We need a low-profile steering servo for 1/10 scale track cars, and I'd like you to take it on. We sell through hobby dealers, about 3,000 a year. Their customers race in the wet and in dust, and they hit kerbs. A dealer has to be able to open the servo and change a worn gear with a small cross-head screwdriver. I want a works cost under 55 euros, tooling included.

It has to make 30 kg cm (2.94 N m) at stall on 8.4 V and swing 60 degrees in 0.065 s or better with no load. Travel is 90 degrees each way. It should hold 0.8 N m continuously on the bench, with less than 1 degree of free play at the output, and the centre mustn't drift over a season. The car gives 6.0 to 8.4 V and no more than 63 W. Working range is minus 20 to plus 60 °C. Keep it under 70 g, and under 38 mm tall including the output shaft.

The cars fix the rest. The mount takes a 41 x 20 mm body, held by lugs with 4.3 mm holes on a 48.5 x 10 mm pattern. Below the lugs there's 15 mm free beyond the output end for the lead. Horns are the usual 25-tooth type, 5.9 mm across, with a socket 4 mm deep and an M3 screw. The lead ends in the normal three-way servo plug at 2.54 mm pitch, supply in the middle, and neutral is a 1520 microsecond pulse.

## Design

**What the torque and speed ask of the motor**

A brushless motor 16 mm across and 18 long gives 24 mN m at 10 A and runs at 33,500 rpm on 8.4 V. Four spur meshes at just over 95 percent each pass on 82 percent. The torque then needs a ratio of at least 2.94 / (0.024 x 0.82) = 149. The speed allows at most 218, since 60 degrees in 0.065 s is 154 rpm. I take 184 to 1, from 8:20, 10:44, 12:43 and 9:42 teeth. That gives 182 rpm, or 60 degrees in 0.055 s, and stall needs about 20 mN m from the motor.

The 0.5 ohm winding could draw 16.8 A from 8.4 V, far over the car's 63 W. The controller therefore limits it to 10 A, and the draw on the car to 7.5 A. At standstill that is 10² x 0.5 = 50 W in the cold winding, with 13 W left for the bridges and lead. Hot, the winding would take about 62 W, so the draw limit then cuts the current. The 8.1 A that stall needs still fit, at about 41 W.

**Fitting motor and gears under 38 mm**

The motor stands upright at one end of the case, in a tower whose roof carries the fast gears. Laid flat it would save 2 mm of height, but its shaft would be square to the output and need a bevel mesh.

The output wheel sits beside the tower, from 18.6 to 24.1 mm above the underside. The simpler layout puts every gear above the motor. The output wheel would then start at 24.4 mm, and the shaft would end at 40.2 mm instead of 34.4, over the limit.

The third pinion runs in the slot between tower and output wheel, and a flat on the tower clears it by 0.36 mm. Its wheel passes 0.3 mm over the output wheel, and the second wheel passes 0.3 mm over that one.

**Teeth that survive stall**

At stall the last mesh carries 2.94 / 0.0084 = 350 N along the pitch circle. On a 5.5 mm face at module 0.4, with a form factor of about 0.3, the pinion teeth see roughly 530 MPa in bending. That rules out aluminium, so these gears are case-hardened 16MnCr5. So are the second and third wheels and the first and second pinions. The mesh before the last, 1.8 mm wide at module 0.3, sees about 630 MPa.

The first wheel carries only about 16 N at stall, so it is 7075 aluminium, which keeps the fastest wheel light. The motor pinion has just 0.3 mm of rim round its bore. It is 42CrMo4 hardened right through, because a case would leave almost no core.

All gears are turned and hobbed. In each of the three compound gears the pinion's teeth run on, turned down, through a broached socket in its wheel. The joint is keyed without a separate part, and pinion and wheel can each be hobbed freely.

**Pins held at both ends**

The three compound gears run on 1.5 mm pins. The last mesh pushes 372 N on the third gear's pin, 3.35 mm above the deck. Held only there, the pin would see 372 x 3.35 / 0.331 = 3,760 MPa and fail. The top cover therefore holds the upper ends. The mesh before it adds up to 110 N on the same pin. With 482 N spread along the 8.35 mm between deck and cover, the stress is 482 x 8.35 / 8 / 0.331 = 1,520 MPa, which calls for hardened steel.

Bought needle rollers do this, and the cost aim favours them over ground stepped shafts. The short pins stop on the motor's face and the long one on a step in its seat.

**Output shaft and its bearings**

Wheel, shaft and spline are one piece. At the spline root, 5.25 mm across with a 3 mm thread inside, stall gives 116 MPa of shear.

A 6 x 13 x 3.5 bearing sits inside the wheel, on a boss of the deck, almost level with the teeth. It takes no height of its own. A 6 x 10 x 2.5 bearing sits in the top cover. Their centres are 7.4 mm apart, so the mesh puts about 320 N on the lower bearing (static rating 440 N) and 50 N on the upper (218 N).

**A centre that doesn't drift**

A potentiometer has a wiper that wears. Instead, a magnet hangs under the output gear over an angle chip, and nothing touches. Fourteen bits give 360 / 16,384 = 0.022 degrees a count. Because it reads the output itself, position is known at switch-on. The magnet may lie at any angle, since neutral is stored through the lead after closing.

**A case that carries heat**

Holding 0.8 N m takes about 2.2 A, or 2.4 W in the cold winding and about 3 W once it is hot. Moulded nylon would trap that heat. The three case pieces are 6061-T6, and thermal paste fills the 0.05 mm gap round the motor.

Die casting needs a tool for each piece, spread over only 3,000 a year. The bores would still need milling, and the tower's 0.45 mm flanks are too thin to cast. Milling from bar needs no casting tools, and it cuts the deck, tower and gear seats in one clamping, which fixes the centre distances.

**Keeping water out**

A 0.6 mm O-ring lies at each case seam in a 0.45 mm gland, squeezed by a quarter. An O-ring seals the shaft above the upper bearing, and small ones sit under the eight cover screws. A moulded nitrile grommet fills the lead's notch and carries the lower gasket across it.

**Boards and wires**

The control board lies under the motor, whose pins solder straight into it, so there are no phase wires. Its MOSFETs press on a gap pad against the bottom cover, over an insulating film. The sensor board screws under the deck. Four thin wires join the two through a plug, with a spare loop so that it can be plugged in while the control board is held clear. Three 22 AWG wires leave low on the output end, where the grommet stands 2.1 mm proud.

**Building and opening it**

1. The motor goes up into the tower from below and is screwed from above. The pins are pressed in.
2. Sensor board, grommet and control board follow from below, then the bottom cover.
3. The output group slides on its boss. Shims and gears drop on the pins, the second gear last because it overlaps both neighbours.
4. The upper bearing and shaft seal slide on, and the top cover comes straight down. The tower steers it before bearing and pins enter.

A dealer takes out four M2 cross-head screws and lifts the gears off in reverse. The assembly is laid out with the top cover beside it, so the train can be seen.

**Check against the brief**

- Stall torque 2.94 N m: the motor reaches it on calculation, down to a gear efficiency of 67 percent with a cold winding. Missed with a 20 mm horn that pulls the worst way, which takes the upper bearing over its rating.
- Speed: to be tested. It is 0.055 s on calculation, before gear drag and run-up.
- Travel: met, 90 degrees each way, set by the controller with no hard stop.
- Continuous 0.8 N m: to be tested. I estimate 0.9.
- Free play under 1 degree: to be tested. The last mesh and its pin give (0.02 + 0.04) / 8.4 rad = 0.4 degrees, and I estimate 0.7 for the whole train.
- Centre over a season: to be tested.
- Power under 63 W: to be tested, with 50 W in the cold winding at the current limit.
- Temperature range, rain and dust: to be tested.
- Mass: to be tested. The pieces as drawn add up to 66 g, or 68 with the wider upper bearing, and the lead and the components on the boards come on top, against a limit of 70 g. That leaves 2 g for both, so their weights must be added up and any excess milled out of the case pieces.
- Height: met, 34.4 mm, or 35.4 with the wider upper bearing.
- Body and lugs: met, 41 x 20 mm, with 4.3 mm holes on 48.5 x 10.
- Horn: met, 25 teeth 5.9 mm across, 4.2 mm of spline free for the 4 mm socket, with an M3 thread 5 mm deep.
- Lead and plug: met, the lead turns within about 12 mm of the case, where 15 mm is free, and the plug has 2.54 mm pitch with supply in the middle.
- Neutral pulse: set in the controller, to be tested.
- Gear change by a dealer: met for the three compound gears, and for the output gear, changed together with its magnet and lower bearing, once neutral is stored again. Missed for the motor pinion, which is bonded to its shaft: a motor change needs unsoldering. Would you accept the lower half of the servo, with motor, pinion and boards fitted, as the spare for it? Its current limit would be trimmed at the works, on a torque rig. A dealer could then swap it with the same screwdriver, once neutral and end points are stored again through the lead, but it is a dear part.
- Cost: not costed. All pieces, work and tooling must be priced against the 55 euros. Milling without casting tools and the bought motor, pins, bearings and O-rings serve it.

Weak spots that remain:

- A 20 mm horn at stall pulls 147 N. With the link 33.4 mm above the underside, the worst direction puts 50 + 147 x 13.05 / 7.4 = 309 N on the upper bearing, over its 218 N. It is within its rating up to about 2 N m. The same pull the opposite way puts 434 N on the lower bearing, just inside its 440 N. A wider upper bearing would add height, but the limit leaves 3.6 mm, so it must become one like the lower, 1 mm wider and rated at 440 N. How to hold it is still to be worked out. With both rings sliding on by hand, they can creep round in their seats. Pressed on the shaft, the bearing would trap the third gear, whose wheel reaches under it. That leaves a press fit in the top cover, with the shaft seal put in first. The wider bearing takes the lower bearing's worst load to 372 x 6.9 / 7.9 + 147 x 6.15 / 7.9 = 439 N, so the lower one must be tested under this pull.
- There is no slip clutch, so a kerb strike goes through the teeth. I estimate the flank pressure of the last two meshes at about 2,150 MPa at stall, which is above their endurance limit. This stays open: tooth life under stall and kerb strikes must be worked out, and both meshes made wider if it falls short of a season. Do the cars have a servo saver? If not, the horn needs one.
- The two short pins enter the cover by only 0.75 mm. Even all 141 N of the second gear's stall load on the 0.5 mm inside the chamfers gives 141 / (0.5 x 1.5) = 188 MPa, under the 276 at which 6061-T6 yields. A kerb strike is still to be worked out.
- The plug's contacts are rated for about 3 A and carry stall current only briefly. A wheel jammed against a kerb could hold 7.5 A on them and melt the plug, so the controller opens the bridge on stall. How long it waits is still open: a test of how fast plug and winding heat must set the delay, since 50 W may burn out the winding first.
- There is no brake, so holding a position takes current.

The model that follows still has the small upper bearing and no set stall delay. I won't release it until both are settled, the lower bearing has passed its test, tooth life, mass and cost are worked out, and you have agreed to the spare for the motor pinion.

design.py (build123d, millimetres) builds the pieces and their assembly, and ends with product, the parts list, where each made piece names the folder of its shop programs. Its other words: bodies: what moves as one, the first standing still; joins: how the copies of a body hold; joints: a tree, each at 0 in the pose drawn; couples: gears, screws, belts and cables; cables: drawn only; order: each copy with the way it comes from, and how far; show: about six seconds of the product at work; beside: lies by the product; part_of: the larger machine; yearly: how many are made in a year; spec: the ratings, loads, sizes and flows of such a product; drives: what moves each axis; tools: tool points with their payload. Part 1 of 2:

FILE: design.py
"""Low-profile brushless servo, 30 kg cm."""

from math import acos, atan2, cos, degrees, dist, pi, radians, sin, tan
from typing import NamedTuple

from build123d import *


# Case: heights count from the underside
LENGTH, WIDTH, CORNER_R = 41, 20, 2.5
SEAM_Z, SHOULDER_Z, DECK_Z, COVER_Z = 4, 16.5, 18, 29
SPIGOT_INSET = 1  # the steps that carry the gaskets
SPIGOT_Z = 2.7
SKIRT, GLAND_H = 0.55, 0.95  # wall of each cover round its gasket, which is squeezed by a quarter and fills two thirds of the gland
GLAND_LEAD_IN, GLAND_LEAD_ANGLE = 0.2, 30
PILOT_PLAY = 0.02  # beyond the gasket each cover centres on its spigot
GASKET_CORD = 0.6
FIN_GROOVES, GROOVE_Z, GROOVE_PITCH, GROOVE_W, GROOVE_DEPTH = 4, 6.6, 2.2, 1.2, 0.4  # square for the slitting saw, and left black
LEAD_IN, EDGE_BREAK = 0.2, 0.1

# Corner screws, M2; all screws go in with medium thread-locking compound
SCREW_X, SCREW_Y = 18, 7.5
SCREW_D, SCREW_CORE, SCREW_CLEAR = 2, 1.6, 2.2
SCREW_HEAD_D, SCREW_HEAD_H = 4, 1.6
BOTTOM_SCREW_L, TOP_SCREW_L = 6, 14
SCREW_THREAD_DEPTH = 5.8  # from either face of the middle case
SCREW_MOUTH_DEPTH = 1.2
RELIEF_R, RELIEF_H = 2.3, 1.8
SCREW_SEAL_CORD, SCREW_SEAL_SEAT_D, SCREW_SEAL_SEAT_H = 0.5, 3.2, 0.4
TOP_SEAT_Z = COVER_Z - SCREW_HEAD_H
CORNERS = [(sx * SCREW_X, sy * SCREW_Y) for sx in (-1, 1) for sy in (-1, 1)]

# Tower and motor
TOWER_X, TOWER_R, TOWER_Z = -10.5, 8.9, 24.2
TOWER_WIDTH, TOWER_END_X = 17, -18.4
WINDOW_X, WINDOW_W, WINDOW_R = -20, 8.8, 3.5  # a slot blunts the window's knife-edged jambs
TOWER_INNER_X = -2.4  # flat that clears the last pinion
MOTOR_X, MOTOR_D, MOTOR_TOP_Z = -11, 16, 22.8
MOTOR_L, MOTOR_BORE_D, MOTOR_CHAMFER, MOTOR_BOSS_PLAY = 18, 16.1, 0.3, 0.02  # thermal paste fills the gap round the can
MOTOR_BOSS_D, MOTOR_BOSS_H, MOTOR_SHAFT_D, MOTOR_SHAFT_PLAY = 4, 0.9, 1.2, 0.04
MOTOR_FLAT_X = 0.5  # the pinion sits on the shaft's flat, in retaining compound
MOTOR_SCREW_R, MOTOR_SCREW_ANGLE, MOTOR_SCREW_SINK_D = 5.2, 55, 2.3
MOTOR_SCREW_D, MOTOR_SCREW_L, MOTOR_SCREW_CLEAR, MOTOR_SCREW_SINK = 1.4, 2.5, 1.5, 0.7
MOTOR_SCREW_HEAD_D, MOTOR_SCREW_HEAD_H, MOTOR_THREAD_DEPTH = 2, 0.5, 2.8
ROTOR_D, ROTOR_L, AIR_GAP, END_BELL = 7, 12, 0.25, 2.5
PHASE_PIN_D, HALL_PIN_D, MOTOR_PIN_L = 0.8, 0.45, 2.7
PHASE_PINS = [(MOTOR_X + 3, 4.5 * k) for k in (-1, 0, 1)]
HALL_PINS = [(MOTOR_X - 5, 1.27 * k) for k in range(-2, 3)]


class Gear(NamedTuple):
    """Involute spur teeth; bottom and top are their heights in the servo; topping blunts the tips, in modules; backlash comes off each tooth."""

    module: float
    teeth: int
    shift: float
    bottom: float
    top: float
    topping: float = 0
    backlash: float = 0.01

    @property
    def tip_d(self):
        return self.module * (self.teeth + 2 + 2 * (self.shift - self.topping))

    @property
    def root_d(self):
        return self.module * (self.teeth - 2.5 + 2 * self.shift)

    @property
    def base_d(self):
        return self.module * self.teeth * cos(radians(PRESSURE_ANGLE))

    @property
    def face(self):
        return self.top - self.bottom


class Bearing(NamedTuple):
    """An open ball bearing; wall is that of each ring."""

    bore: float
    outside: float
    width: float
    wall: float
    ball_d: float
    balls: int

    @property
    def track_r(self):
        return (self.bore + self.outside) / 4


# Gear train, 183.9 : 1; teeth, pins and open bearings are greased
PRESSURE_ANGLE, SHIFT, FIRST_SHIFT, THIRD_SHIFT, TOPPING = 20, 0.4, 0.3, 0.35, 0.05
SHIM_D, SHIM_BORE, SHIM_T, END_FLOAT = 2.5, 1.55, 0.2, 0.15  # shims 0.05 thicker or thinner keep the float
MOTOR_PINION = Gear(0.3, 8, FIRST_SHIFT, 24.3, 26.1)
WHEEL_1 = Gear(0.3, 20, -FIRST_SHIFT, TOWER_Z + SHIM_T, 26, backlash=0.05)
PINION_1 = Gear(0.3, 10, SHIFT, WHEEL_1.top, 27.7, TOPPING)
WHEEL_2 = Gear(0.3, 44, -SHIFT, 26.5, PINION_1.top, backlash=0.02)
PINION_2 = Gear(0.3, 12, THIRD_SHIFT, TOWER_Z + SHIM_T, WHEEL_2.bottom, TOPPING)  # 12 teeth leave a tooth's depth of rim round the pin
WHEEL_3 = Gear(0.3, 43, -THIRD_SHIFT, PINION_2.bottom, 26.2)
PINION_3 = Gear(0.4, 9, SHIFT, DECK_Z + SHIM_T, WHEEL_3.bottom, TOPPING)
OUTPUT_WHEEL = Gear(0.4, 42, -SHIFT, 18.6, 24.1)
TIP_CHAMFER, OUTPUT_CHAMFER = 0.12, 0.2  # on the top of each wheel's teeth
STUB_1_D, STUB_2_D, STUB_3_D = 3.2, 3.6, 3.8  # the pinions' teeth, turned down, key the wheels
STUB_PRESS, STUB_FLANK_PLAY = 0.015, 0.008  # tight on the stub's ground outside, just clear of each flank
PIN_D, PIN_PLAY, PIN_PRESS = 1.5, 0.04, 0.015  # the pinions' bores are too fine for reamer and hone: a round broach sizes them, with room for the quench and the pressed wheel
SHORT_PIN_L, LONG_PIN_L = 5.8, 13.8  # DIN 5402 needle rollers; the short ones stop on the motor's face
LONG_PIN_Z, PIN_VENT_D = 14, 1  # the long one stops on a step in its seat
GEAR_1_ANGLE, GEAR_3_ANGLE = 126, 181  # bearings from the motor and from the output

# Output
OUTPUT_X = 10.5
SPLINE_TEETH, SPLINE_D, SPLINE_ROOT_D, SPLINE_LAND = 25, 5.9, 5.25, 0.12  # 25T servo horn spline, 90 degree vees
SPLINE_Z, TOP_Z = 30, 34.4
SPLINE_CHAMFER, HUB_D, HUB_R = 0.4, 6.6, 0.4
HORN_THREAD_D, HORN_THREAD_DEPTH, HORN_SINK_D = 3, 5, 3.3  # M3 horn screw
HORN_CORE_D, HORN_CORE_DEPTH = 2.5, 6.5
UPPER, UPPER_Z = Bearing(6, 10, 2.5, 0.5, 1.2, 10), 26.5  # MR106
LOWER, LOWER_Z = Bearing(6, 13, 3.5, 0.85, 2, 8), OUTPUT_WHEEL.bottom  # 618/6
BALL_PLAY, CAGE_T, CAGE_H = 0.02, 0.5, 0.85
BEARING_PRESS, BEARING_PLAY, BEARING_FLOAT = 0.01, 0.01, 0.1  # only the ring in the wheel is pressed: the others slide on by hand
SHAFT_SEAL_BORE, SHAFT_SEAL_CORD = 5.8, 0.8
RACE_RELIEF_D, RACE_RELIEF_H = 11.6, 0.3
BOSS_D, BOSS_FOOT_D, BOSS_BORE_D = LOWER.bore - 2 * BEARING_PLAY, 7.4, 4.2
BOSS_Z = LOWER_Z + LOWER.width - BEARING_FLOAT
CARRIER_D, CARRIER_SPIGOT_D, CARRIER_SPIGOT_L, CARRIER_Z = 3.8, 3, 2.5, 15
CARRIER_SEAT_Z = LOWER_Z + LOWER.width + RACE_RELIEF_H
CARRIER_HOLE_DEPTH, CARRIER_PLAY = 3.5, 0.05
MAGNET_D, MAGNET_H, MAGNET_PLAY = 3, 2, 0.05

# Boards and their rooms
BOARD_L, BOARD_W, BOARD_CORNER, BOARD_T = 36.8, 16, 4.2, 0.8
BOARD_PLAY, LEDGE, POCKET_R = 0.1, 0.6, 2.2
BOARD_TOP_Z = SPIGOT_Z + BOARD_T
LEDGE_Z = BOARD_TOP_Z + BOARD_PLAY  # takes the thickest board; the grommet holds it down
PARTS_ROOM_Z, CAVITY_X, CEILING_Z = 4.8, -2, 13
FLOOR_T, INSULATOR_T, INSULATOR_INSET = 0.8, 0.2, 0.8
CHIP_ROOM_W, CHIP_ROOM_L, CHIP_ROOM_Z = 7.4, 10.5, 14.8
SENSOR_BACK, SENSOR_FRONT, SENSOR_W, SENSOR_CORNER = 4, 5.8, 14.4, 3.2
SENSOR_SCREW_Y, SENSOR_SCREW_D, SENSOR_SCREW_L, SENSOR_SCREW_CLEAR = 5.4, 1.6, 3, 1.8
SENSOR_HEAD_D, SENSOR_HEAD_H = 3.2, 1.3
SENSOR_THREAD_DEPTH, SENSOR_CORE_D, SENSOR_CORE_DEPTH = 2.9, 1.25, 3.6
SENSOR_WIRE_D, SENSOR_WIRE_PITCH, SENSOR_WIRE_X = 0.4, 1.27, 4.2
SENSOR_WAYS = (-1.5, -0.5, 0.5, 1.5)
SENSOR_PADS = [(SENSOR_WIRE_X, SENSOR_WIRE_PITCH * k) for k in SENSOR_WAYS]
SENSOR_LOOP_X, SENSOR_BEND_R = 1.5, 2
SOCKET_X, SOCKET_PITCH = 8.4, 0.8  # JST SUR, four ways; its mouth looks toward the motor
SOCKET_L, SOCKET_W, SOCKET_H = 2.7, 5.4, 1.75
TONGUE_L, TONGUE_W, TONGUE_T, TONGUE_Z, TONGUE_KEY, TONGUE_PRESS, GRIP_L = 1.8, 3.8, 1.1, 0.8, 0.3, 0.04, 1.2  # the plug in it, held by friction
GAP_PAD_L, GAP_PAD_W, GAP_PAD_T = 11, 13, 1  # under the MOSFETs, which sink a third into it
LEAD_D, LEAD_PITCH, LEAD_Z = 1.4, 1.8, 5.2
LEAD_PADS = [(13.6, 2.1 * k) for k in (-1, 0, 1)]
POWER_HOLE_D, SIGNAL_HOLE_D = 1.15, 0.65

# Grommet and plug
NOTCH_W, NOTCH_Z = 6, 6.4
GROMMET_LIP, GROMMET_FLANGE_T, GROMMET_NOSE_L = 0.8, 0.9, 1.2
GROMMET_SQUEEZE, GROMMET_HOLE_D = 0.15, 1.3  # larger than its notch on each side, and tight on the wires
PLUG_L, PLUG_W, PLUG_T, PLUG_PITCH = 14, 7.9, 2.6, 2.54  # JR servo plug
PLUG_KEY, PLUG_SOCKET, PLUG_WINDOW = 0.6, 1, (3, 1.4, 0.8)
PLUG_AT, LEAD_BEND_R = (6, 19, 0), 6.5

# Top cover
GEAR_ROOM_R = TOWER_R + 0.05  # the tower steers the cover down before bearing and pins enter
GEAR_ROOM_Z, THRUST_Z = WHEEL_3.top + END_FLOAT, WHEEL_2.top + END_FLOAT
THRUST_D, THRUST_H = 2.5, 0.25  # a boss round each pin keeps its pinion down, so that no tooth touches the roof
WHEEL_ROOM_R, PINION_ROOM_R = 6.95, 3.3
PIN_SEAT_D, PIN_SEAT_Z, PIN_LEAD_IN = 1.52, 28.7, 0.15
UPPER_SEAT_D, UPPER_SEAT_Z = UPPER.outside + BEARING_PLAY, UPPER_Z + UPPER.width + BEARING_FLOAT
COVER_CHAMFER, CROWN_D, CROWN_Z = 1, 14, 30.2  # 4.2 of the spline stand free, for a horn with a socket 4 deep
SEAL_SEAT_D, SEAL_SEAT_Z, SEAL_LEAD_IN, SHAFT_HOLE_D = 7.3, 29.9, 0.15, 6.2
LUG_SPAN, LUG_TIP_W, LUG_Z, LUG_T, LUG_R = 54.5, 17.6, 19.5, 2.5, 1.5
LUG_HOLES_X, LUG_HOLES_Y, LUG_HOLE_D, LUG_SLOT_W = 48.5, 10, 4.3, 2.6  # standard servo mount
COVER_AT, COVER_ANGLE = (-70, 0), 90
SPARE_Y, SPARE_PITCH = 14, 5

UP = (Align.CENTER, Align.CENTER, Align.MIN)
DOWN = (Align.CENTER, Align.CENTER, Align.MAX)


def polar(radius, angle, centre=(0, 0)):
    return centre[0] + radius * cos(radians(angle)), centre[1] + radius * sin(radians(angle))


def bearing_of(a, b):
    return degrees(atan2(b[1] - a[1], b[0] - a[0]))


def centres(pinion, wheel):
    return pinion.module * (pinion.teeth + wheel.teeth) / 2


def corner_angle(a, b, opposite):
    return degrees(acos((a**2 + b**2 - opposite**2) / (2 * a * b)))


def meshed(gear, at, mate, mate_at, mate_turn):
    """The turn that puts a gap of the gear on a tooth of its mate."""
    line = bearing_of(mate_at, at)
    return (line + 180 + ((line - mate_turn) * mate.teeth + 180) / gear.teeth) % (360 / gear.teeth)


MOTOR_AT, OUTPUT_AT = (MOTOR_X, 0), (OUTPUT_X, 0)
GEAR_1_AT = polar(centres(MOTOR_PINION, WHEEL_1), GEAR_1_ANGLE, MOTOR_AT)
GEAR_3_AT = polar(centres(PINION_3, OUTPUT_WHEEL), GEAR_3_ANGLE, OUTPUT_AT)
GEAR_2_SWING = corner_angle(centres(PINION_1, WHEEL_2), dist(GEAR_1_AT, GEAR_3_AT), centres(PINION_2, WHEEL_3))
GEAR_2_AT = polar(centres(PINION_1, WHEEL_2), bearing_of(GEAR_1_AT, GEAR_3_AT) - GEAR_2_SWING, GEAR_1_AT)
GEAR_3_TURN = meshed(PINION_3, GEAR_3_AT, OUTPUT_WHEEL, OUTPUT_AT, 0)
GEAR_2_TURN = meshed(PINION_2, GEAR_2_AT, WHEEL_3, GEAR_3_AT, GEAR_3_TURN)
GEAR_1_TURN = meshed(PINION_1, GEAR_1_AT, WHEEL_2, GEAR_2_AT, GEAR_2_TURN)
ROTOR_TURN = meshed(MOTOR_PINION, MOTOR_AT, WHEEL_1, GEAR_1_AT, GEAR_1_TURN)
MOTOR_SCREWS = [polar(MOTOR_SCREW_R, MOTOR_SCREW_ANGLE + turn, MOTOR_AT) for turn in (0, 180)]
SENSOR_SCREWS = [(OUTPUT_X, side * SENSOR_SCREW_Y) for side in (-1, 1)]
CHIP_ROOM_X = OUTPUT_X + (CHIP_ROOM_L - CHIP_ROOM_W) / 2
GLAND_LEAD_DEPTH = GLAND_LEAD_IN / tan(radians(GLAND_LEAD_ANGLE))
THRUST_FACES = [(GEAR_3_AT, WHEEL_ROOM_R, GEAR_ROOM_Z), (GEAR_2_AT, WHEEL_ROOM_R, THRUST_Z), (GEAR_1_AT, PINION_ROOM_R, THRUST_Z)]


def at_height(points, z):
    return [(x, y, z) for x, y in points]


def case_outline(inset=0):
    with BuildSketch() as outline:
        RectangleRounded(LENGTH - 2 * inset, WIDTH - 2 * inset, CORNER_R - inset)
    return outline.sketch


def pilot_outline():
    return case_outline(SPIGOT_INSET - PILOT_PLAY)


def tower_outline():
    with BuildSketch() as outline:
        with Locations((TOWER_X, 0)):
            Circle(TOWER_R)
        with Locations((TOWER_END_X, 0)):
            Rectangle(TOWER_INNER_X - TOWER_END_X, TOWER_WIDTH, align=(Align.MIN, Align.CENTER), mode=Mode.INTERSECT)
    return outline.sketch


def chip_room():
    with BuildSketch() as outline:
        with Locations((CHIP_ROOM_X, 0)):
            SlotOverall(CHIP_ROOM_L, CHIP_ROOM_W)
    return outline.sketch


def gear_room():
    with BuildSketch() as outline:
        SlotCenterToCenter(OUTPUT_X - TOWER_X, 2 * GEAR_ROOM_R)
    return outline.sketch


def board_corners(grow=0):
    """The control board's eight corners, anticlockwise, with its edges moved out by grow."""
    x, y, cut = BOARD_L / 2 + grow, BOARD_W / 2 + grow, BOARD_CORNER + grow * (2 - 2**0.5)
    return [(x, y - cut), (x - cut, y), (cut - x, y), (-x, y - cut), (-x, cut - y), (cut - x, -y), (x - cut, -y), (x, cut - y)]


def cavity_corners():
    corners = board_corners(-LEDGE)
    return [*corners[:2], (CAVITY_X, corners[1][1]), (CAVITY_X, corners[6][1]), *corners[6:]]


def sensor_corners():
    y = SENSOR_W / 2
    return [(SENSOR_FRONT, y - SENSOR_CORNER), (SENSOR_FRONT - SENSOR_CORNER, y), (-SENSOR_BACK, y),
            (-SENSOR_BACK, -y), (SENSOR_FRONT - SENSOR_CORNER, -y), (SENSOR_FRONT, SENSOR_CORNER - y)]


def lug_corners():
    half = [(LENGTH / 2, -WIDTH / 2), (LUG_SPAN / 2, -LUG_TIP_W / 2), (LUG_SPAN / 2, LUG_TIP_W / 2), (LENGTH / 2, WIDTH / 2)]
    return half + [(-x, -y) for x, y in half]


def rounded(corners, radius=POCKET_R):
    with BuildSketch() as outline:
        Polygon(*corners, align=None)
        fillet(outline.vertices(), radius)
    return outline.sketch


def corner_reliefs():
    with BuildSketch() as reliefs:
        for x, y in CORNERS:
            with Locations((x + RELIEF_R * x / SCREW_X, y + RELIEF_R * y / SCREW_Y)):
                RectangleRounded(4 * RELIEF_R, 4 * RELIEF_R, RELIEF_R)
    return reliefs.sketch


def half_tooth(gear, radius):
    """Half the angle that a tooth takes up at that radius."""
    angle = radians(PRESSURE_ANGLE)
    roll = acos(min(1, gear.base_d / 2 / radius))
    at_pitch = (pi / 2 + 2 * gear.shift * tan(angle) - gear.backlash / gear.module) / gear.teeth
    return degrees(at_pitch + tan(angle) - angle - tan(roll) + roll)


def teeth(gear):
    """The gear's outline, with a tooth on +x."""
    tip, root, pitch = gear.tip_d / 2, gear.root_d / 2, 360 / gear.teeth
    base = max(root, gear.base_d / 2)
    flank = (base, base + 0.4 * (tip - base), tip)
    with BuildSketch() as outline:
        with BuildLine():
            for k in range(gear.teeth):
                on = lambda radius, side, tooth=k: polar(radius, tooth * pitch + side * half_tooth(gear, radius))
                for side in (-1, 1):
                    ThreePointArc(*(on(radius, side) for radius in flank))
                    if base > root:
                        Line(on(root, side), on(base, side))
                ThreePointArc(on(tip, -1), on(tip, 0), on(tip, 1))
                ThreePointArc(on(root, 1), polar(root, (k + 0.5) * pitch), on(root, -1, k + 1))
        make_face()
    return outline.sketch


def stub_socket(pinion, stub_d):
    """Corners of the broached hole that takes a pinion's stub teeth. It follows their flanks, and ends at the base circle, above the hob's root fillets."""
    inner, outer = pinion.base_d / 2, (stub_d - STUB_PRESS) / 2
    flank = [(r, half_tooth(pinion, r) + degrees(STUB_FLANK_PLAY / r)) for r in (inner, inner + 0.4 * (outer - inner), outer)]
    tooth = [*[(r, -half) for r, half in flank], (outer, 0), *flank[::-1]]
    return [polar(radius, k * 360 / pinion.teeth + angle) for k in range(pinion.teeth) for radius, angle in tooth]


def rim_chamfer(d, z, size, way=1):
    """The section that a turned chamfer takes off the top (way 1) or bottom (way -1) of a toothed rim."""
    with BuildSketch(Plane.XZ) as section:
        corners = [(d / 2 - size, z), (d / 2 + size, z - 2 * size * way), (d / 2 + size, z)]
        Polygon(*corners[::way], align=None)
    return section.sketch


def gland_lead_in(z, way):
    """Opens the mouth of a cover's gland, which runs up (way 1) or down (way -1) from z."""
    with BuildPart() as lead_in:
        for inset, height in ((SKIRT - GLAND_LEAD_IN, z), (SKIRT, z + way * GLAND_LEAD_DEPTH)):
            with BuildSketch(Plane.XY.offset(height)):
                add(case_outline(inset))
        loft(ruled=True)
    return lead_in.part


def flatted_bore():
    radius, flat = (MOTOR_SHAFT_D + MOTOR_SHAFT_PLAY) / 2, MOTOR_FLAT_X + MOTOR_SHAFT_PLAY / 2
    with BuildSketch() as bore:
        Circle(radius)
        split(bisect_by=Plane.YZ.offset(flat), keep=Keep.BOTTOM)
    return bore.sketch


def spline_corners():
    pitch, land = 360 / SPLINE_TEETH, degrees(SPLINE_LAND / SPLINE_D)
    tooth = [(SPLINE_ROOT_D, 0), (SPLINE_D, pitch / 2 - land), (SPLINE_D, pitch / 2 + land)]
    return [polar(d / 2, k * pitch + angle) for k in range(SPLINE_TEETH) for d, angle in tooth]


def make_middle_case():
    with BuildPart() as case:
        with BuildSketch(Plane.XY.offset(SEAM_Z)):
            add(case_outline())
        extrude(amount=SHOULDER_Z - SEAM_Z)
        for k in range(FIN_GROOVES):
            with BuildSketch(Plane.XY.offset(GROOVE_Z + k * GROOVE_PITCH)):
                add(case_outline())
                add(case_outline(GROOVE_DEPTH), mode=Mode.SUBTRACT)
            extrude(amount=GROOVE_W, mode=Mode.SUBTRACT)
        with BuildSketch(Plane.XY.offset(SPIGOT_Z)):
            add(case_outline(SPIGOT_INSET))
        extrude(amount=DECK_Z - SPIGOT_Z)
        chamfer(case.edges().group_by(Axis.Z)[0] + case.edges().group_by(Axis.Z)[-1], EDGE_BREAK)

        # Motor tower; the bore breaks through its end flat as a window
        with BuildSketch(Plane.XY.offset(DECK_Z)):
            add(tower_outline())
        extrude(amount=TOWER_Z - DECK_Z)
        chamfer(case.edges().group_by(Axis.Z)[-1], LEAD_IN)
        with Locations((*MOTOR_AT, MOTOR_TOP_Z)):
            Cylinder(MOTOR_BORE_D / 2, MOTOR_TOP_Z, align=DOWN, mode=Mode.SUBTRACT)
            Cylinder(MOTOR_BOSS_D / 2, TOWER_Z - MOTOR_TOP_Z, align=UP, mode=Mode.SUBTRACT)
        with BuildSketch(Plane.XY.offset(DECK_Z)):
            with Locations((WINDOW_X, 0)):
                SlotOverall(WINDOW_W, 2 * WINDOW_R, rotation=90)
        extrude(amount=MOTOR_TOP_Z - DECK_Z, mode=Mode.SUBTRACT)
        with Locations(*at_height(MOTOR_SCREWS, TOWER_Z)):
            Cylinder(MOTOR_SCREW_SINK_D / 2, MOTOR_SCREW_SINK, align=DOWN, mode=Mode.SUBTRACT)
            Cylinder(MOTOR_SCREW_CLEAR / 2, TOWER_Z - MOTOR_TOP_Z, align=DOWN, mode=Mode.SUBTRACT)

        # Pin seats, and the boss for the lower bearing
        with Locations(*at_height([GEAR_1_AT, GEAR_2_AT], TOWER_Z)):
            Cylinder((PIN_D - PIN_PRESS) / 2, TOWER_Z - MOTOR_TOP_Z, align=DOWN, mode=Mode.SUBTRACT)
        with Locations((*GEAR_3_AT, DECK_Z)):
            Cylinder((PIN_D - PIN_PRESS) / 2, DECK_Z - LONG_PIN_Z, align=DOWN, mode=Mode.SUBTRACT)
            Cylinder(PIN_VENT_D / 2, DECK_Z - CEILING_Z, align=DOWN, mode=Mode.SUBTRACT)
        with Locations(*at_height([GEAR_1_AT, GEAR_2_AT], TOWER_Z), (*GEAR_3_AT, DECK_Z)):
            Cone((PIN_D - PIN_PRESS) / 2, (PIN_D - PIN_PRESS) / 2 + EDGE_BREAK, EDGE_BREAK, align=DOWN, mode=Mode.SUBTRACT)
        with Locations((*OUTPUT_AT, DECK_Z)):
            Cylinder(BOSS_FOOT_D / 2, LOWER_Z - DECK_Z, align=UP)
            Cylinder(BOSS_D / 2, BOSS_Z - DECK_Z, align=UP)
        chamfer(case.edges().filter_by_position(Axis.Z, BOSS_Z, BOSS_Z).sort_by(Axis.X)[-1], LEAD_IN)
        with Locations((*OUTPUT_AT, BOSS_Z)):
            Cylinder(BOSS_BORE_D / 2, BOSS_Z - CEILING_Z, align=DOWN, mode=Mode.SUBTRACT)

        # Ledge for the control board, rooms for its parts and for the sensor, notch for the lead
        for corners, bottom, top in (
            (board_corners(BOARD_PLAY), SPIGOT_Z, LEDGE_Z),
            (board_corners(-LEDGE), LEDGE_Z, PARTS_ROOM_Z),
            (cavity_corners(), PARTS_ROOM_Z, CEILING_Z),
        ):
            with BuildSketch(Plane.XY.offset(bottom)):
                add(rounded(corners))
            extrude(amount=top - bottom, mode=Mode.SUBTRACT)
        with BuildSketch(Plane.XY.offset(CEILING_Z)):
            add(chip_room())
        extrude(amount=CHIP_ROOM_Z - CEILING_Z, mode=Mode.SUBTRACT)
        with Locations(*at_height(SENSOR_SCREWS, CEILING_Z)):
            Cylinder(SENSOR_SCREW_D / 2, SENSOR_THREAD_DEPTH, align=UP, mode=Mode.SUBTRACT)
            Cylinder(SENSOR_CORE_D / 2, SENSOR_CORE_DEPTH, align=UP, mode=Mode.SUBTRACT)
        with Locations((LENGTH / 2, 0, NOTCH_Z)):
            Box(LENGTH - BOARD_L + 4 * LEDGE, NOTCH_W, NOTCH_Z, align=DOWN, mode=Mode.SUBTRACT)

        # Corner holes, tapped from both ends
        with Locations(*at_height(CORNERS, DECK_Z)):
            Cylinder(SCREW_CLEAR / 2, SCREW_MOUTH_DEPTH, align=DOWN, mode=Mode.SUBTRACT)
            Cylinder(SCREW_D / 2, SCREW_THREAD_DEPTH, align=DOWN, mode=Mode.SUBTRACT)
            Cylinder(SCREW_CORE / 2, DECK_Z, align=DOWN, mode=Mode.SUBTRACT)
        with Locations(*at_height(CORNERS, SPIGOT_Z)):
            Cylinder(SCREW_D / 2, SCREW_THREAD_DEPTH, align=UP, mode=Mode.SUBTRACT)
    return case.part


def make_bottom_cover():
    with BuildPart() as cover:
        with BuildSketch():
            add(case_outline())
        extrude(amount=SEAM_Z)
        extrude(corner_reliefs(), RELIEF_H, dir=(0, 0, 1), mode=Mode.SUBTRACT)
        # Gland for the gasket, pilot, and tray under the board
        for outline, bottom in ((case_outline(SKIRT), SEAM_Z - GLAND_H), (pilot_outline(), SPIGOT_Z), (rounded(board_corners(-LEDGE)), FLOOR_T)):
            with BuildSketch(Plane.XY.offset(bottom)):
                add(outline)
            extrude(amount=SEAM_Z, mode=Mode.SUBTRACT)
        add(gland_lead_in(SEAM_Z, -1), mode=Mode.SUBTRACT)
        with Locations(*at_height(CORNERS, RELIEF_H)):
            Cylinder(SCREW_CLEAR / 2, SPIGOT_Z - RELIEF_H, align=UP, mode=Mode.SUBTRACT)
            Cylinder(SCREW_SEAL_SEAT_D / 2, SCREW_SEAL_SEAT_H, align=UP, mode=Mode.SUBTRACT)
    return cover.part


def make_top_cover():
    """With the mounting lugs, the upper bearing's seat and the pins' upper seats."""
    with BuildPart() as cover:
        with BuildSketch(Plane.XY.offset(SHOULDER_Z)):
            add(case_outline())
        extrude(amount=COVER_Z - SHOULDER_Z)
        chamfer(cover.edges().group_by(Axis.Z)[-1], COVER_CHAMFER)
        with Locations((*OUTPUT_AT, COVER_Z)):
            Cylinder(CROWN_D / 2, CROWN_Z - COVER_Z, align=UP)
        chamfer(cover.edges().group_by(Axis.Z)[-1], COVER_CHAMFER)
        with BuildSketch(Plane.XY.offset(TOP_SEAT_Z)):
            add(corner_reliefs())
        extrude(amount=COVER_Z - TOP_SEAT_Z, mode=Mode.SUBTRACT)

        with BuildSketch(Plane.XY.offset(LUG_Z)):
            add(rounded(lug_corners(), LUG_R))
            with GridLocations(LUG_HOLES_X, LUG_HOLES_Y, 2, 2):
                Circle(LUG_HOLE_D / 2, mode=Mode.SUBTRACT)
            with GridLocations(LUG_SPAN, LUG_HOLES_Y, 2, 2):
                Rectangle(LUG_SPAN - LUG_HOLES_X, LUG_SLOT_W, mode=Mode.SUBTRACT)
        extrude(amount=LUG_T)

        for outline, top in ((case_outline(SKIRT), SHOULDER_Z + GLAND_H), (pilot_outline(), DECK_Z), (gear_room(), GEAR_ROOM_Z)):
            with BuildSketch(Plane.XY.offset(SHOULDER_Z)):
                add(outline)
            extrude(amount=top - SHOULDER_Z, mode=Mode.SUBTRACT)
        add(gland_lead_in(SHOULDER_Z, 1), mode=Mode.SUBTRACT)
        # Over each gear a room, a thrust boss and the pin's seat
        for centre, radius, face in THRUST_FACES:
            with Locations((*centre, face + THRUST_H)):
                Cylinder(radius, face + THRUST_H - SHOULDER_Z, align=DOWN, mode=Mode.SUBTRACT)
                Cylinder(THRUST_D / 2, THRUST_H, align=DOWN)
            with Locations((*centre, face)):
                Cylinder(PIN_SEAT_D / 2, PIN_SEAT_Z - face, align=UP, mode=Mode.SUBTRACT)
                Cone(PIN_SEAT_D / 2 + PIN_LEAD_IN, PIN_SEAT_D / 2, PIN_LEAD_IN, align=UP, mode=Mode.SUBTRACT)
        for d, top in ((UPPER_SEAT_D, UPPER_SEAT_Z), (SEAL_SEAT_D, SEAL_SEAT_Z), (SHAFT_HOLE_D, CROWN_Z)):
            with Locations((*OUTPUT_AT, GEAR_ROOM_Z)):
                Cylinder(d / 2, top - GEAR_ROOM_Z, align=UP, mode=Mode.SUBTRACT)
        for d, mouth, lead_in in ((UPPER_SEAT_D, GEAR_ROOM_Z, THRUST_H + LEAD_IN), (SEAL_SEAT_D, UPPER_SEAT_Z, SEAL_LEAD_IN)):
            with Locations((*OUTPUT_AT, mouth)):
                Cone(d / 2 + lead_in, d / 2, lead_in, align=UP, mode=Mode.SUBTRACT)
        with Locations(*at_height(CORNERS, TOP_SEAT_Z)):
            Cylinder(SCREW_CLEAR / 2, TOP_SEAT_Z, align=DOWN, mode=Mode.SUBTRACT)
            Cylinder(SCREW_SEAL_SEAT_D / 2, SCREW_SEAL_SEAT_H, align=DOWN, mode=Mode.SUBTRACT)
    return cover.part


def make_output_gear():
    with BuildPart() as gear:
        with BuildSketch(Plane.XY.offset(OUTPUT_WHEEL.bottom)):
            add(teeth(OUTPUT_WHEEL))
        extrude(amount=OUTPUT_WHEEL.face)
        revolve(rim_chamfer(OUTPUT_WHEEL.tip_d, OUTPUT_WHEEL.top, OUTPUT_CHAMFER), Axis.Z, mode=Mode.SUBTRACT)
        with Locations((0, 0, OUTPUT_WHEEL.top)):
            Cylinder(HUB_D / 2, UPPER_Z - OUTPUT_WHEEL.top, align=UP)
            Cylinder((UPPER.bore - BEARING_PLAY) / 2, SPLINE_Z - OUTPUT_WHEEL.top, align=UP)
        fillet(gear.edges().filter_by_position(Axis.Z, OUTPUT_WHEEL.top, OUTPUT_WHEEL.top).sort_by(SortBy.LENGTH)[-1], HUB_R)
        with BuildSketch(Plane.XY.offset(SPLINE_Z)):
            Polygon(*spline_corners(), align=None)
        extrude(amount=TOP_Z - SPLINE_Z)
        revolve(rim_chamfer(SPLINE_D, TOP_Z, SPLINE_CHAMFER), Axis.Z, mode=Mode.SUBTRACT)
        with Locations((0, 0, TOP_Z)):
            Cylinder(HORN_THREAD_D / 2, HORN_THREAD_DEPTH, align=DOWN, mode=Mode.SUBTRACT)
            Cylinder(HORN_CORE_D / 2, HORN_CORE_DEPTH, align=DOWN, mode=Mode.SUBTRACT)
            Cone(HORN_CORE_D / 2, HORN_SINK_D / 2, (HORN_SINK_D - HORN_CORE_D) / 2, align=DOWN, mode=Mode.SUBTRACT)
        # Seats for the lower bearing and the magnet carrier
        with Locations((0, 0, LOWER_Z)):
            Cylinder((LOWER.outside - BEARING_PRESS) / 2, LOWER.width, align=UP, mode=Mode.SUBTRACT)
            Cone(LOWER.outside / 2 + LEAD_IN, LOWER.outside / 2, LEAD_IN, align=UP, mode=Mode.SUBTRACT)
            Cylinder(RACE_RELIEF_D / 2, CARRIER_SEAT_Z - LOWER_Z, align=UP, mode=Mode.SUBTRACT)
        with Locations((0, 0, CARRIER_SEAT_Z)):
            Cylinder(CARRIER_SPIGOT_D / 2, CARRIER_HOLE_DEPTH, align=UP, mode=Mode.SUBTRACT)
    return gear.part


def compound_pinion(pinion, wheel, stub_d):
    """Its teeth run on, turned down, through the wheel."""
    bottom, top = min(pinion.bottom, wheel.bottom), max(pinion.top, wheel.top)
    with BuildPart() as part:
        with BuildSketch(Plane.XY.offset(pinion.bottom)):
            add(teeth(pinion))
        extrude(amount=pinion.face)
        with BuildSketch(Plane.XY.offset(wheel.bottom)):
            add(teeth(pinion))
            Circle(stub_d / 2, mode=Mode.INTERSECT)
        extrude(amount=wheel.face)
        end, way = (bottom, -1) if wheel.bottom < pinion.bottom else (top, 1)
        revolve(rim_chamfer(stub_d, end, EDGE_BREAK, way), Axis.Z, mode=Mode.SUBTRACT)
        with Locations((0, 0, bottom)):
            Cylinder((PIN_D + PIN_PLAY) / 2, top - bottom, align=UP, mode=Mode.SUBTRACT)
    return part.part


def compound_wheel(wheel, pinion, stub_d):
    with BuildPart() as part:
        with BuildSketch(Plane.XY.offset(wheel.bottom)):
            add(teeth(wheel))
            Polygon(*stub_socket(pinion, stub_d), align=None, mode=Mode.SUBTRACT)
        extrude(amount=wheel.face)
        revolve(rim_chamfer(wheel.tip_d, wheel.top, TIP_CHAMFER), Axis.Z, mode=Mode.SUBTRACT)
    return part.part


def make_pinion_1():
    return compound_pinion(PINION_1, WHEEL_1, STUB_1_D)


def make_pinion_2():
    return compound_pinion(PINION_2, WHEEL_2, STUB_2_D)


def make_pinion_3():
    return compound_pinion(PINION_3, WHEEL_3, STUB_3_D)


def make_wheel_1():
    return compound_wheel(WHEEL_1, PINION_1, STUB_1_D)


def make_wheel_2():
    return compound_wheel(WHEEL_2, PINION_2, STUB_2_D)


def make_wheel_3():
    return compound_wheel(WHEEL_3, PINION_3, STUB_3_D)


def make_motor_pinion():
    with BuildPart() as pinion:
        with BuildSketch(Plane.XY.offset(MOTOR_PINION.bottom)):
            add(teeth(MOTOR_PINION))
            add(flatted_bore(), mode=Mode.SUBTRACT)
        extrude(amount=MOTOR_PINION.face)
    return pinion.part


def make_magnet_carrier():
    with BuildPart() as carrier:
        with Locations((0, 0, CARRIER_SEAT_Z)):
            Cylinder(CARRIER_D / 2, CARRIER_SEAT_Z - CARRIER_Z, align=DOWN)
            Cylinder((CARRIER_SPIGOT_D - CARRIER_PLAY) / 2, CARRIER_SPIGOT_L, align=UP)
        chamfer(carrier.edges().group_by(Axis.Z)[-1], LEAD_IN)
        with Locations((0, 0, CARRIER_Z)):
            Cylinder((MAGNET_D + MAGNET_PLAY) / 2, MAGNET_H, align=UP, mode=Mode.SUBTRACT)
    return carrier.part


def make_control_board():
    with BuildPart() as board:
        with BuildSketch():
            add(rounded(board_corners()))
            with Locations(*PHASE_PINS, *LEAD_PADS):
                Circle(POWER_HOLE_D / 2, mode=Mode.SUBTRACT)
            with Locations(*HALL_PINS):
                Circle(SIGNAL_HOLE_D / 2, mode=Mode.SUBTRACT)
        extrude(amount=BOARD_T)
    return board.part


def make_sensor_board():
    with BuildPart() as board:
        with BuildSketch():
            add(rounded(sensor_corners()))
            with GridLocations(0, 2 * SENSOR_SCREW_Y, 1, 2):
                Circle(SENSOR_SCREW_CLEAR / 2, mode=Mode.SUBTRACT)
            with Locations(*SENSOR_PADS):
                Circle(SIGNAL_HOLE_D / 2, mode=Mode.SUBTRACT)
        extrude(amount=BOARD_T)
    return board.part


def make_insulator():
    with BuildPart() as sheet:
        extrude(rounded(board_corners(-INSULATOR_INSET)), INSULATOR_T, dir=(0, 0, 1))
    return sheet.part


def wire_holes():
    with BuildPart() as holes:
        with BuildSketch(Plane.YZ):
            with Locations((0, LEAD_Z)), GridLocations(LEAD_PITCH, 0, 3, 1):
                Circle(GROMMET_HOLE_D / 2)
        extrude(amount=LENGTH)
    return holes.part


def make_grommet():
    """Fills the notch; its foot carries the lower gasket across the gap in the spigot."""
    inner, outer = BOARD_L / 2 - LEDGE, LENGTH / 2
    along = (Align.MIN, Align.CENTER, Align.MIN)
    with BuildPart() as grommet:
        for start, end, bottom, lip in (
            (inner - GROMMET_FLANGE_T, inner, BOARD_TOP_Z - GROMMET_SQUEEZE, GROMMET_LIP),
            (inner, outer - SPIGOT_INSET, BOARD_TOP_Z - GROMMET_SQUEEZE, 0),
            (BOARD_L / 2 + BOARD_PLAY, outer - SPIGOT_INSET, SPIGOT_Z, 0),
            (inner, outer + GROMMET_FLANGE_T + GROMMET_NOSE_L, SEAM_Z - GROMMET_SQUEEZE, 0),
            (outer, outer + GROMMET_FLANGE_T, SEAM_Z - GROMMET_SQUEEZE, GROMMET_LIP),
        ):
            with Locations((start, 0, bottom)):
                Box(end - start, NOTCH_W + 2 * GROMMET_SQUEEZE + lip, NOTCH_Z + GROMMET_SQUEEZE + lip - bottom, align=along)
        fillet(grommet.faces().sort_by(Axis.X)[-1].edges(), GROMMET_LIP / 2)
        add(wire_holes(), mode=Mode.SUBTRACT)
    return grommet.part


# Bought parts


def make_motor_stator():
    """Can with its winding, bearings, Hall switches and pins; the origin is on the mounting face."""
    with BuildPart() as stator:
        Cylinder(MOTOR_D / 2, MOTOR_L, align=DOWN)
        chamfer(stator.edges().filter_by(GeomType.CIRCLE), MOTOR_CHAMFER)
        Cylinder((MOTOR_BOSS_D - MOTOR_BOSS_PLAY) / 2, MOTOR_BOSS_H, align=UP)
        chamfer(stator.edges().group_by(Axis.Z)[-1], LEAD_IN)
        with Locations((0, 0, -END_BELL)):
            Cylinder(ROTOR_D / 2 + AIR_GAP, ROTOR_L + 2 * AIR_GAP, align=DOWN, mode=Mode.SUBTRACT)
        Hole((MOTOR_SHAFT_D + MOTOR_SHAFT_PLAY) / 2)
        with PolarLocations(MOTOR_SCREW_R, 2, MOTOR_SCREW_ANGLE):
            Cylinder(MOTOR_SCREW_D / 2, MOTOR_THREAD_DEPTH, align=DOWN, mode=Mode.SUBTRACT)
        for pins, d in ((PHASE_PINS, PHASE_PIN_D), (HALL_PINS, HALL_PIN_D)):
            with Locations(*[(x - MOTOR_X, y, -MOTOR_L) for x, y in pins]):
                Cylinder(d / 2, MOTOR_PIN_L, align=DOWN)
        chamfer(stator.edges().group_by(Axis.Z)[0], PIN_LEAD_IN)
    return stator.part


def make_motor_rotor():
    with BuildPart() as rotor:
        with Locations((0, 0, -END_BELL - AIR_GAP)):
            Cylinder(ROTOR_D / 2, ROTOR_L, align=DOWN)
        tip = MOTOR_PINION.top - MOTOR_TOP_Z
        with Locations((0, 0, tip)):
            Cylinder(MOTOR_SHAFT_D / 2, tip + MOTOR_L - AIR_GAP, align=DOWN)
        chamfer(rotor.edges().group_by(Axis.Z)[-1], EDGE_BREAK / 2)
        with Locations((MOTOR_FLAT_X, 0, tip)):
            Box(MOTOR_SHAFT_D, MOTOR_SHAFT_D, MOTOR_PINION.face, align=(Align.MIN, Align.CENTER, Align.MAX), mode=Mode.SUBTRACT)
    return rotor.part


def inner_ring(bearing):
    with BuildPart() as ring:
        Cylinder(bearing.bore / 2 + bearing.wall, bearing.width, align=UP)
        Cylinder(bearing.bore / 2, bearing.width, align=UP, mode=Mode.SUBTRACT)
        chamfer(ring.edges().filter_by(GeomType.CIRCLE).group_by(SortBy.RADIUS)[0], EDGE_BREAK)
    return ring.part


def outer_ring(bearing):
    with BuildPart() as ring:
        Cylinder(bearing.outside / 2, bearing.width, align=UP)
        chamfer(ring.edges().filter_by(GeomType.CIRCLE), EDGE_BREAK)
        Cylinder(bearing.outside / 2 - bearing.wall, bearing.width, align=UP, mode=Mode.SUBTRACT)
    return ring.part


def with_balls(ring, bearing):
    """The ring that turns with the output carries the balls and their cage."""
    with BuildPart() as part:
        add(ring(bearing))
        with BuildSketch(Plane.XY.offset(bearing.width / 2)):
            Circle(bearing.track_r + CAGE_T / 2)
            Circle(bearing.track_r - CAGE_T / 2, mode=Mode.SUBTRACT)
        extrude(amount=CAGE_H)
        with Locations((0, 0, bearing.width / 2)), PolarLocations(bearing.track_r, bearing.balls, 10):
            Sphere(bearing.ball_d / 2, rotation=(0, 0, 90))
    return part.part


def with_race(ring, bearing):
    with BuildPart() as part:
        add(ring(bearing))
        with Locations((0, 0, bearing.width / 2)):
            Torus(bearing.track_r, (bearing.ball_d + BALL_PLAY) / 2, mode=Mode.SUBTRACT)
    return part.part


def make_upper_inner_ring():
    return with_balls(inner_ring, UPPER)


def make_upper_outer_ring():
    return with_race(outer_ring, UPPER)


def make_lower_inner_ring():
    return with_race(inner_ring, LOWER)


def make_lower_outer_ring():
    return with_balls(outer_ring, LOWER)


def dowel(d, length):
    with BuildPart() as pin:
        Cylinder(d / 2, length, align=UP)
        chamfer(pin.edges().filter_by(GeomType.CIRCLE), EDGE_BREAK)
    return pin.part


def make_short_pin():
    return dowel(PIN_D, SHORT_PIN_L)


def make_long_pin():
    return dowel(PIN_D, LONG_PIN_L)


def make_magnet():
    return dowel(MAGNET_D, MAGNET_H)


def make_shim():
    with BuildPart() as shim:
        Cylinder(SHIM_D / 2, SHIM_T, align=UP)
        Hole(SHIM_BORE / 2)
    return shim.part


def o_ring(bore, cord):
    with BuildPart() as ring:
        Torus((bore + cord) / 2, cord / 2)
    return ring.part


def make_shaft_seal():
    return o_ring(SHAFT_SEAL_BORE, SHAFT_SEAL_CORD)


def make_screw_seal():
    return o_ring(SCREW_D, SCREW_SEAL_CORD)


def make_gasket():
    """An O-ring, as it lies stretched round a spigot."""
    inset = (SPIGOT_INSET + SKIRT) / 2
    with BuildPart() as gasket:
        with BuildSketch(Plane.YZ):
            with Locations((WIDTH / 2 - inset, 0)):
                Circle(GASKET_CORD / 2)
        sweep(path=case_outline(inset).wire())
    return gasket.part


def pan_screw(d, length, head_d, head_h):
    with BuildPart() as screw:
        Cylinder(head_d / 2, head_h, align=UP)
        fillet(screw.edges().group_by(Axis.Z)[-1], head_h / 2)
        with Locations((0, 0, head_h)), PolarLocations(0, 2, 0, 180):
            Box(d, d / 4, head_h, mode=Mode.SUBTRACT)
        Cylinder(d / 2, length, align=DOWN)
        chamfer(screw.edges().group_by(Axis.Z)[0], d / 8)
    return screw.part


def make_bottom_screw():
    return pan_screw(SCREW_D, BOTTOM_SCREW_L, SCREW_HEAD_D, SCREW_HEAD_H)


def make_top_screw():
    return pan_screw(SCREW_D, TOP_SCREW_L, SCREW_HEAD_D, SCREW_HEAD_H)


def make_sensor_screw():
    return pan_screw(SENSOR_SCREW_D, SENSOR_SCREW_L, SENSOR_HEAD_D, SENSOR_HEAD_H)


def make_motor_screw():
    return pan_screw(MOTOR_SCREW_D, MOTOR_SCREW_L, MOTOR_SCREW_HEAD_D, MOTOR_SCREW_HEAD_H)


def make_plug():
    """The wires enter at x = 0; two bevelled edges key it."""
    with BuildPart() as plug:
        Box(PLUG_L, PLUG_W, PLUG_T, align=(Align.MAX, Align.CENTER, Align.MIN))
        chamfer(plug.edges().filter_by(Axis.X).group_by(Axis.Z)[-1], PLUG_KEY)
        with Locations((-PLUG_L, 0, PLUG_T / 2)), GridLocations(0, PLUG_PITCH, 1, 3):
            Box(PLUG_L, PLUG_SOCKET, PLUG_SOCKET, mode=Mode.SUBTRACT)
        with Locations((-PLUG_L / 2, 0, PLUG_T)), GridLocations(0, PLUG_PITCH, 1, 3):
            Box(*PLUG_WINDOW, mode=Mode.SUBTRACT)
    return plug.part


def tongue(oversize=0):
    """The part of the sensor's plug that enters its socket; two bevelled edges key it."""
    with BuildPart() as part:
        with Locations((0, 0, TONGUE_Z)):
            Box(TONGUE_L, TONGUE_W + oversize, TONGUE_T + oversize, align=(Align.MIN, Align.CENTER, Align.CENTER))
        chamfer(part.edges().filter_by(Axis.X).group_by(Axis.Z)[-1], TONGUE_KEY)
    return part.part


def make_sensor_socket():
    """Its mouth is at x = 0."""
    with BuildPart() as socket:
        Box(SOCKET_L, SOCKET_W, SOCKET_H, align=(Align.MIN, Align.CENTER, Align.MIN))
        add(tongue(), mode=Mode.SUBTRACT)
    return socket.part


def make_sensor_plug():
    with BuildPart() as plug:
        add(tongue(TONGUE_PRESS))
        with Locations((0, 0, TONGUE_Z)):
            Box(GRIP_L, SOCKET_W, TONGUE_T, align=(Align.MAX, Align.CENTER, Align.CENTER))
    return plug.part


def make_gap_pad():
    with BuildPart() as pad:
        Box(GAP_PAD_L, GAP_PAD_W, GAP_PAD_T, align=UP)
    return pad.part

if __name__ == "__main__":
    bottom_screw, top_screw, sensor_screw, motor_screw = make_bottom_screw(), make_top_screw(), make_sensor_screw(), make_motor_screw()
    gasket, screw_seal, shim, short_pin = make_gasket(), make_screw_seal(), make_shim(), make_short_pin()
    gear_1, gear_2, gear_3 = (Location((*at, 0), turn) for at, turn in ((GEAR_1_AT, GEAR_1_TURN), (GEAR_2_AT, GEAR_2_TURN), (GEAR_3_AT, GEAR_3_TURN)))
    output, rotor, head_down = Location((*OUTPUT_AT, 0)), Location((*MOTOR_AT, 0), ROTOR_TURN), Rot(180, 0, 0)
    bench = Location((*COVER_AT, 0), COVER_ANGLE)
    assembly = Compound(children=[
        Location() * make_middle_case(),  # Middle case-1
        Location() * make_bottom_cover(),  # Bottom cover-1
        Pos(0, 0, FLOOR_T) * make_insulator(),  # Insulator-1
        Pos(*PHASE_PINS[1], FLOOR_T + INSULATOR_T) * make_gap_pad(),  # Gap pad-1
        *[Pos(x, y, RELIEF_H) * head_down * bottom_screw for x, y in CORNERS],  # Bottom screw
        *[Pos(x, y, RELIEF_H + SCREW_SEAL_SEAT_H / 2) * screw_seal for x, y in CORNERS],  # Screw seal
        Pos(0, 0, SEAM_Z - GLAND_H / 2) * gasket,  # Gasket-1
        Pos(0, 0, SHOULDER_Z + GLAND_H / 2) * gasket,  # Gasket-2
        Pos(*MOTOR_AT, MOTOR_TOP_Z) * make_motor_stator(),  # Motor stator-1
        rotor * Pos(0, 0, MOTOR_TOP_Z) * make_motor_rotor(),  # Motor rotor-1
        rotor * make_motor_pinion(),  # Motor pinion-1
        *[Pos(x, y, TOWER_Z - MOTOR_SCREW_SINK) * motor_screw for x, y in MOTOR_SCREWS],  # Motor screw
        *[Pos(x, y, MOTOR_TOP_Z) * short_pin for x, y in (GEAR_1_AT, GEAR_2_AT)],  # Short pin
        Pos(*GEAR_3_AT, LONG_PIN_Z) * make_long_pin(),  # Long pin-1
        *[Pos(*at, z) * shim for at, z in ((GEAR_1_AT, TOWER_Z), (GEAR_2_AT, TOWER_Z), (GEAR_3_AT, DECK_Z))],  # Shim
        gear_1 * make_pinion_1(),  # First pinion-1
        gear_1 * make_wheel_1(),  # First wheel-1
        gear_2 * make_pinion_2(),  # Second pinion-1
        gear_2 * make_wheel_2(),  # Second wheel-1
        gear_3 * make_pinion_3(),  # Third pinion-1
        gear_3 * make_wheel_3(),  # Third wheel-1
        output * make_output_gear(),  # Output gear-1
        output * make_magnet_carrier(),  # Magnet carrier-1
        output * Pos(0, 0, CARRIER_Z) * make_magnet(),  # Magnet-1
        output * Pos(0, 0, LOWER_Z) * make_lower_inner_ring(),  # Lower bearing inner ring-1
        output * Pos(0, 0, LOWER_Z) * make_lower_outer_ring(),  # Lower bearing outer ring-1
        output * Pos(0, 0, UPPER_Z) * make_upper_inner_ring(),  # Upper bearing inner ring-1
        output * Pos(0, 0, UPPER_Z) * make_upper_outer_ring(),  # Upper bearing outer ring-1
        output * Pos(0, 0, (UPPER_Z + UPPER.width + SEAL_SEAT_Z) / 2) * make_shaft_seal(),  # Shaft seal-1
        Pos(0, 0, SPIGOT_Z) * make_control_board(),  # Control board-1
        Pos(SOCKET_X, 0, BOARD_TOP_Z) * make_sensor_socket(),  # Sensor socket-1
        Pos(SOCKET_X, 0, BOARD_TOP_Z) * make_sensor_plug(),  # Sensor plug-1
        output * Pos(0, 0, CEILING_Z - BOARD_T) * make_sensor_board(),  # Sensor board-1
        *[Pos(x, y, CEILING_Z - BOARD_T) * head_down * sensor_screw for x, y in SENSOR_SCREWS],  # Sensor screw
        Location() * make_grommet(),  # Grommet-1
        Pos(*PLUG_AT) * make_plug(),  # Plug-1
        bench * Pos(0, 0, -SHOULDER_Z) * make_top_cover(),  # Top cover-1
        *[bench * Pos(x, y, TOP_SCREW_L) * top_screw for x, y in CORNERS],  # Top screw
        *[bench * Pos(0, SPARE_Y, SCREW_SEAL_CORD / 2) * place * screw_seal for place in GridLocations(SPARE_PITCH, 0, 4, 1)],  # Screw seal
    ])


def lead_wire(k, colour):
    x, y = LEAD_PADS[k + 1]
    plug_x, plug_y, _ = PLUG_AT
    nose = LENGTH / 2 + GROMMET_FLANGE_T + GROMMET_NOSE_L
    return {"d": LEAD_D, "finish": f"{colour} plastic", "through": [
        ["case", [x, y, BOARD_TOP_Z + LEAD_D / 2], [1, 0, 0]],
        ["case", [BOARD_L / 2 - LEDGE - GROMMET_FLANGE_T, k * LEAD_PITCH, LEAD_Z], [1, 0, 0]],
        ["case", [nose, k * LEAD_PITCH, LEAD_Z], [1, 0, 0]],
        ["case", [nose + LEAD_BEND_R - k * LEAD_PITCH, plug_y / 2, (LEAD_Z + PLUG_T / 2) / 2], [0, 1, -0.25]],
        ["case", [LENGTH / 2, plug_y - k * LEAD_PITCH, PLUG_T / 2], [-1, 0, 0]],
        ["case", [plug_x, plug_y - k * PLUG_PITCH, PLUG_T / 2], [-1, 0, 0]]]}


def sensor_wire(k, colour):
    """From the plug to its pad on the sensor board, with a spare loop, so that it is plugged in with the control board held clear."""
    y, end_x, end_y = k * SOCKET_PITCH, OUTPUT_X + SENSOR_WIRE_X, k * SENSOR_WIRE_PITCH
    low, high = BOARD_TOP_Z + TONGUE_Z, CEILING_Z - BOARD_T - SENSOR_BEND_R
    return {"d": SENSOR_WIRE_D, "finish": f"{colour} plastic", "through": [
        ["case", [SOCKET_X - GRIP_L, y, low], [-1, 0, 0]],
        ["case", [SENSOR_LOOP_X, y, high - 2 * SENSOR_BEND_R], [-1, 0, 0]],
        ["case", [SENSOR_LOOP_X - SENSOR_BEND_R, y, high - SENSOR_BEND_R], [0, 0, 1]],
        ["case", [SENSOR_LOOP_X, y, high], [1, 0, 0]],
        ["case", [end_x - SENSOR_BEND_R, end_y, high], [1, 0, 0]],
        ["case", [end_x, end_y, CEILING_Z - BOARD_T], [0, 0, 1]]]}


def copies(name, count, first=1):
    return [f"{name}-{k}" for k in range(first, first + count)]


def shaft(name, at, z, **more):
    return {"name": name, "type": "hinge", "on": "case", "moves": name, "at": [*at, z], "axis": [0, 0, 1], **more}


def from_above(*names, travel=20):
    return {"put": list(names), "from": [0, 0, 1], "travel": travel}


def from_below(*names, travel=20):
    return {"put": list(names), "from": [0, 0, -1], "travel": travel}


ANODISED = {"material": "aluminium 6061-T6", "finish": "black anodised"}
GEAR_STEEL = {"material": "case-hardening steel 16MnCr5", "finish": "steel"}
NITRILE = {"material": "rubber NBR", "finish": "black rubber"}
MOTOR = "brushless servo motor 16 x 18, 4 poles, Hall switches, 8.4 V, 0.5 ohm, 33500 rpm, 24 mN m at 10 A"
UPPER_BEARING = {"bought": "ball bearing MR106, open, 6 x 10 x 2.5", "material": "bearing steel 100Cr6", "finish": "steel"}
LOWER_BEARING = {"bought": "ball bearing 618/6, open, 6 x 13 x 3.5", "material": "bearing steel 100Cr6", "finish": "steel"}

product = {
    "name": "Low-profile brushless servo, 30 kg cm",
    "yearly": 3000,
    "part_of": "radio-controlled car",
    "pieces": {
        "Middle case": {"folder": "middle_case", **ANODISED},
        "Bottom cover": {"folder": "bottom_cover", **ANODISED},
        "Top cover": {"folder": "top_cover", **ANODISED},
        "Output gear": {"folder": "output_gear", **GEAR_STEEL, "finish": "nickel"},
        "Motor pinion": {"folder": "motor_pinion", "material": "alloy steel 42CrMo4", "finish": "steel"},
        "First pinion": {"folder": "pinion_1", **GEAR_STEEL},
        "Second pinion": {"folder": "pinion_2", **GEAR_STEEL},
        "Third pinion": {"folder": "pinion_3", **GEAR_STEEL},
        "First wheel": {"folder": "wheel_1", "material": "aluminium 7075-T6", "finish": "aluminium"},
        "Second wheel": {"folder": "wheel_2", **GEAR_STEEL},
        "Third wheel": {"folder": "wheel_3", **GEAR_STEEL},
        "Magnet carrier": {"folder": "magnet_carrier", "material": "brass C360", "finish": "brass"},
        "Control board": {"folder": "control_board", "material": "FR4", "finish": "green plastic"},
        "Sensor board": {"folder": "sensor_board", "material": "FR4", "finish": "green plastic"},
        "Insulator": {"folder": "insulator", "material": "PET", "finish": "white plastic"},
        "Grommet": {"folder": "grommet", **NITRILE},
        "Motor stator": {"bought": MOTOR, "material": "steel DC01", "finish": "nickel", "grams": 14.5, "threads": [
            {"male": False, "d": MOTOR_SCREW_D, "pitch": 0.3, "from": [x - MOTOR_X, y, 0], "to": [x - MOTOR_X, y, -MOTOR_THREAD_DEPTH]} for x, y in MOTOR_SCREWS]},
        "Motor rotor": {"bought": MOTOR, "material": "stainless steel 420", "finish": "steel", "grams": 3.5},
        "Upper bearing inner ring": UPPER_BEARING,
        "Upper bearing outer ring": UPPER_BEARING,
        "Lower bearing inner ring": LOWER_BEARING,
        "Lower bearing outer ring": LOWER_BEARING,
        "Short pin": {"bought": "hardened needle roller DIN 5402 1.5 x 5.8", "material": "bearing steel 100Cr6", "finish": "steel"},
        "Long pin": {"bought": "hardened needle roller DIN 5402 1.5 x 13.8", "material": "bearing steel 100Cr6", "finish": "steel"},
        "Shim": {"bought": "shim washer 1.55 x 2.5 x 0.2", "material": "phosphor bronze", "finish": "bronze"},
        "Magnet": {"bought": "MAGNET 3x2", "finish": "nickel"},  # N42SH, for 150 C, magnetised across its diameter
        "Gasket": {"bought": "O-ring 34 x 0.6 NBR", **NITRILE},
        "Shaft seal": {"bought": "O-ring 5.8 x 0.8 NBR", **NITRILE},
        "Screw seal": {"bought": "ORING 2x0.5", **NITRILE},
        "Bottom screw": {"bought": "ISO7045 M2x6", "finish": "blackened steel"},
        "Top screw": {"bought": "ISO7045 M2x14", "finish": "blackened steel"},
        "Sensor screw": {"bought": "ISO7045 M1.6x3"},
        "Motor screw": {"bought": "miniature pan head screw JIS B 1111 No. 0 type 1, M1.4 x 2.5", "material": "bolt steel 23MnB4", "finish": "blackened steel", "threads": [
            {"male": True, "d": MOTOR_SCREW_D, "pitch": 0.3, "from": [0, 0, 0], "to": [0, 0, -MOTOR_SCREW_L]}]},
        "Plug": {"bought": "JR servo plug, 3 contacts at 2.54, on a 22 AWG lead", "material": "PA6", "finish": "black plastic", "grams": 0.6},
        "Sensor socket": {"bought": "board socket JST SM04B-SURS-TF, 4 contacts at 0.8", "material": "PA6", "finish": "white plastic"},
        "Sensor plug": {"bought": "plug JST 04SUR-32S, 4 contacts at 0.8, on a 32 AWG lead", "material": "PA6", "finish": "white plastic"},
        "Gap pad": {"bought": "self-adhesive thermal gap pad 11 x 13 x 1, 3 W/mK", "material": "silicone", "finish": "grey rubber"},
    },
    "bodies": {
        "case": ["Middle case-1"],
        "output": ["Output gear-1", "Magnet carrier-1", "Magnet-1", "Lower bearing outer ring-1", "Upper bearing inner ring-1", "Upper bearing outer ring-1", "Shaft seal-1"],
        "gear 3": ["Third pinion-1", "Third wheel-1"],
        "gear 2": ["Second pinion-1", "Second wheel-1"],
        "gear 1": ["First pinion-1", "First wheel-1"],
        "rotor": ["Motor rotor-1", "Motor pinion-1"],
    },
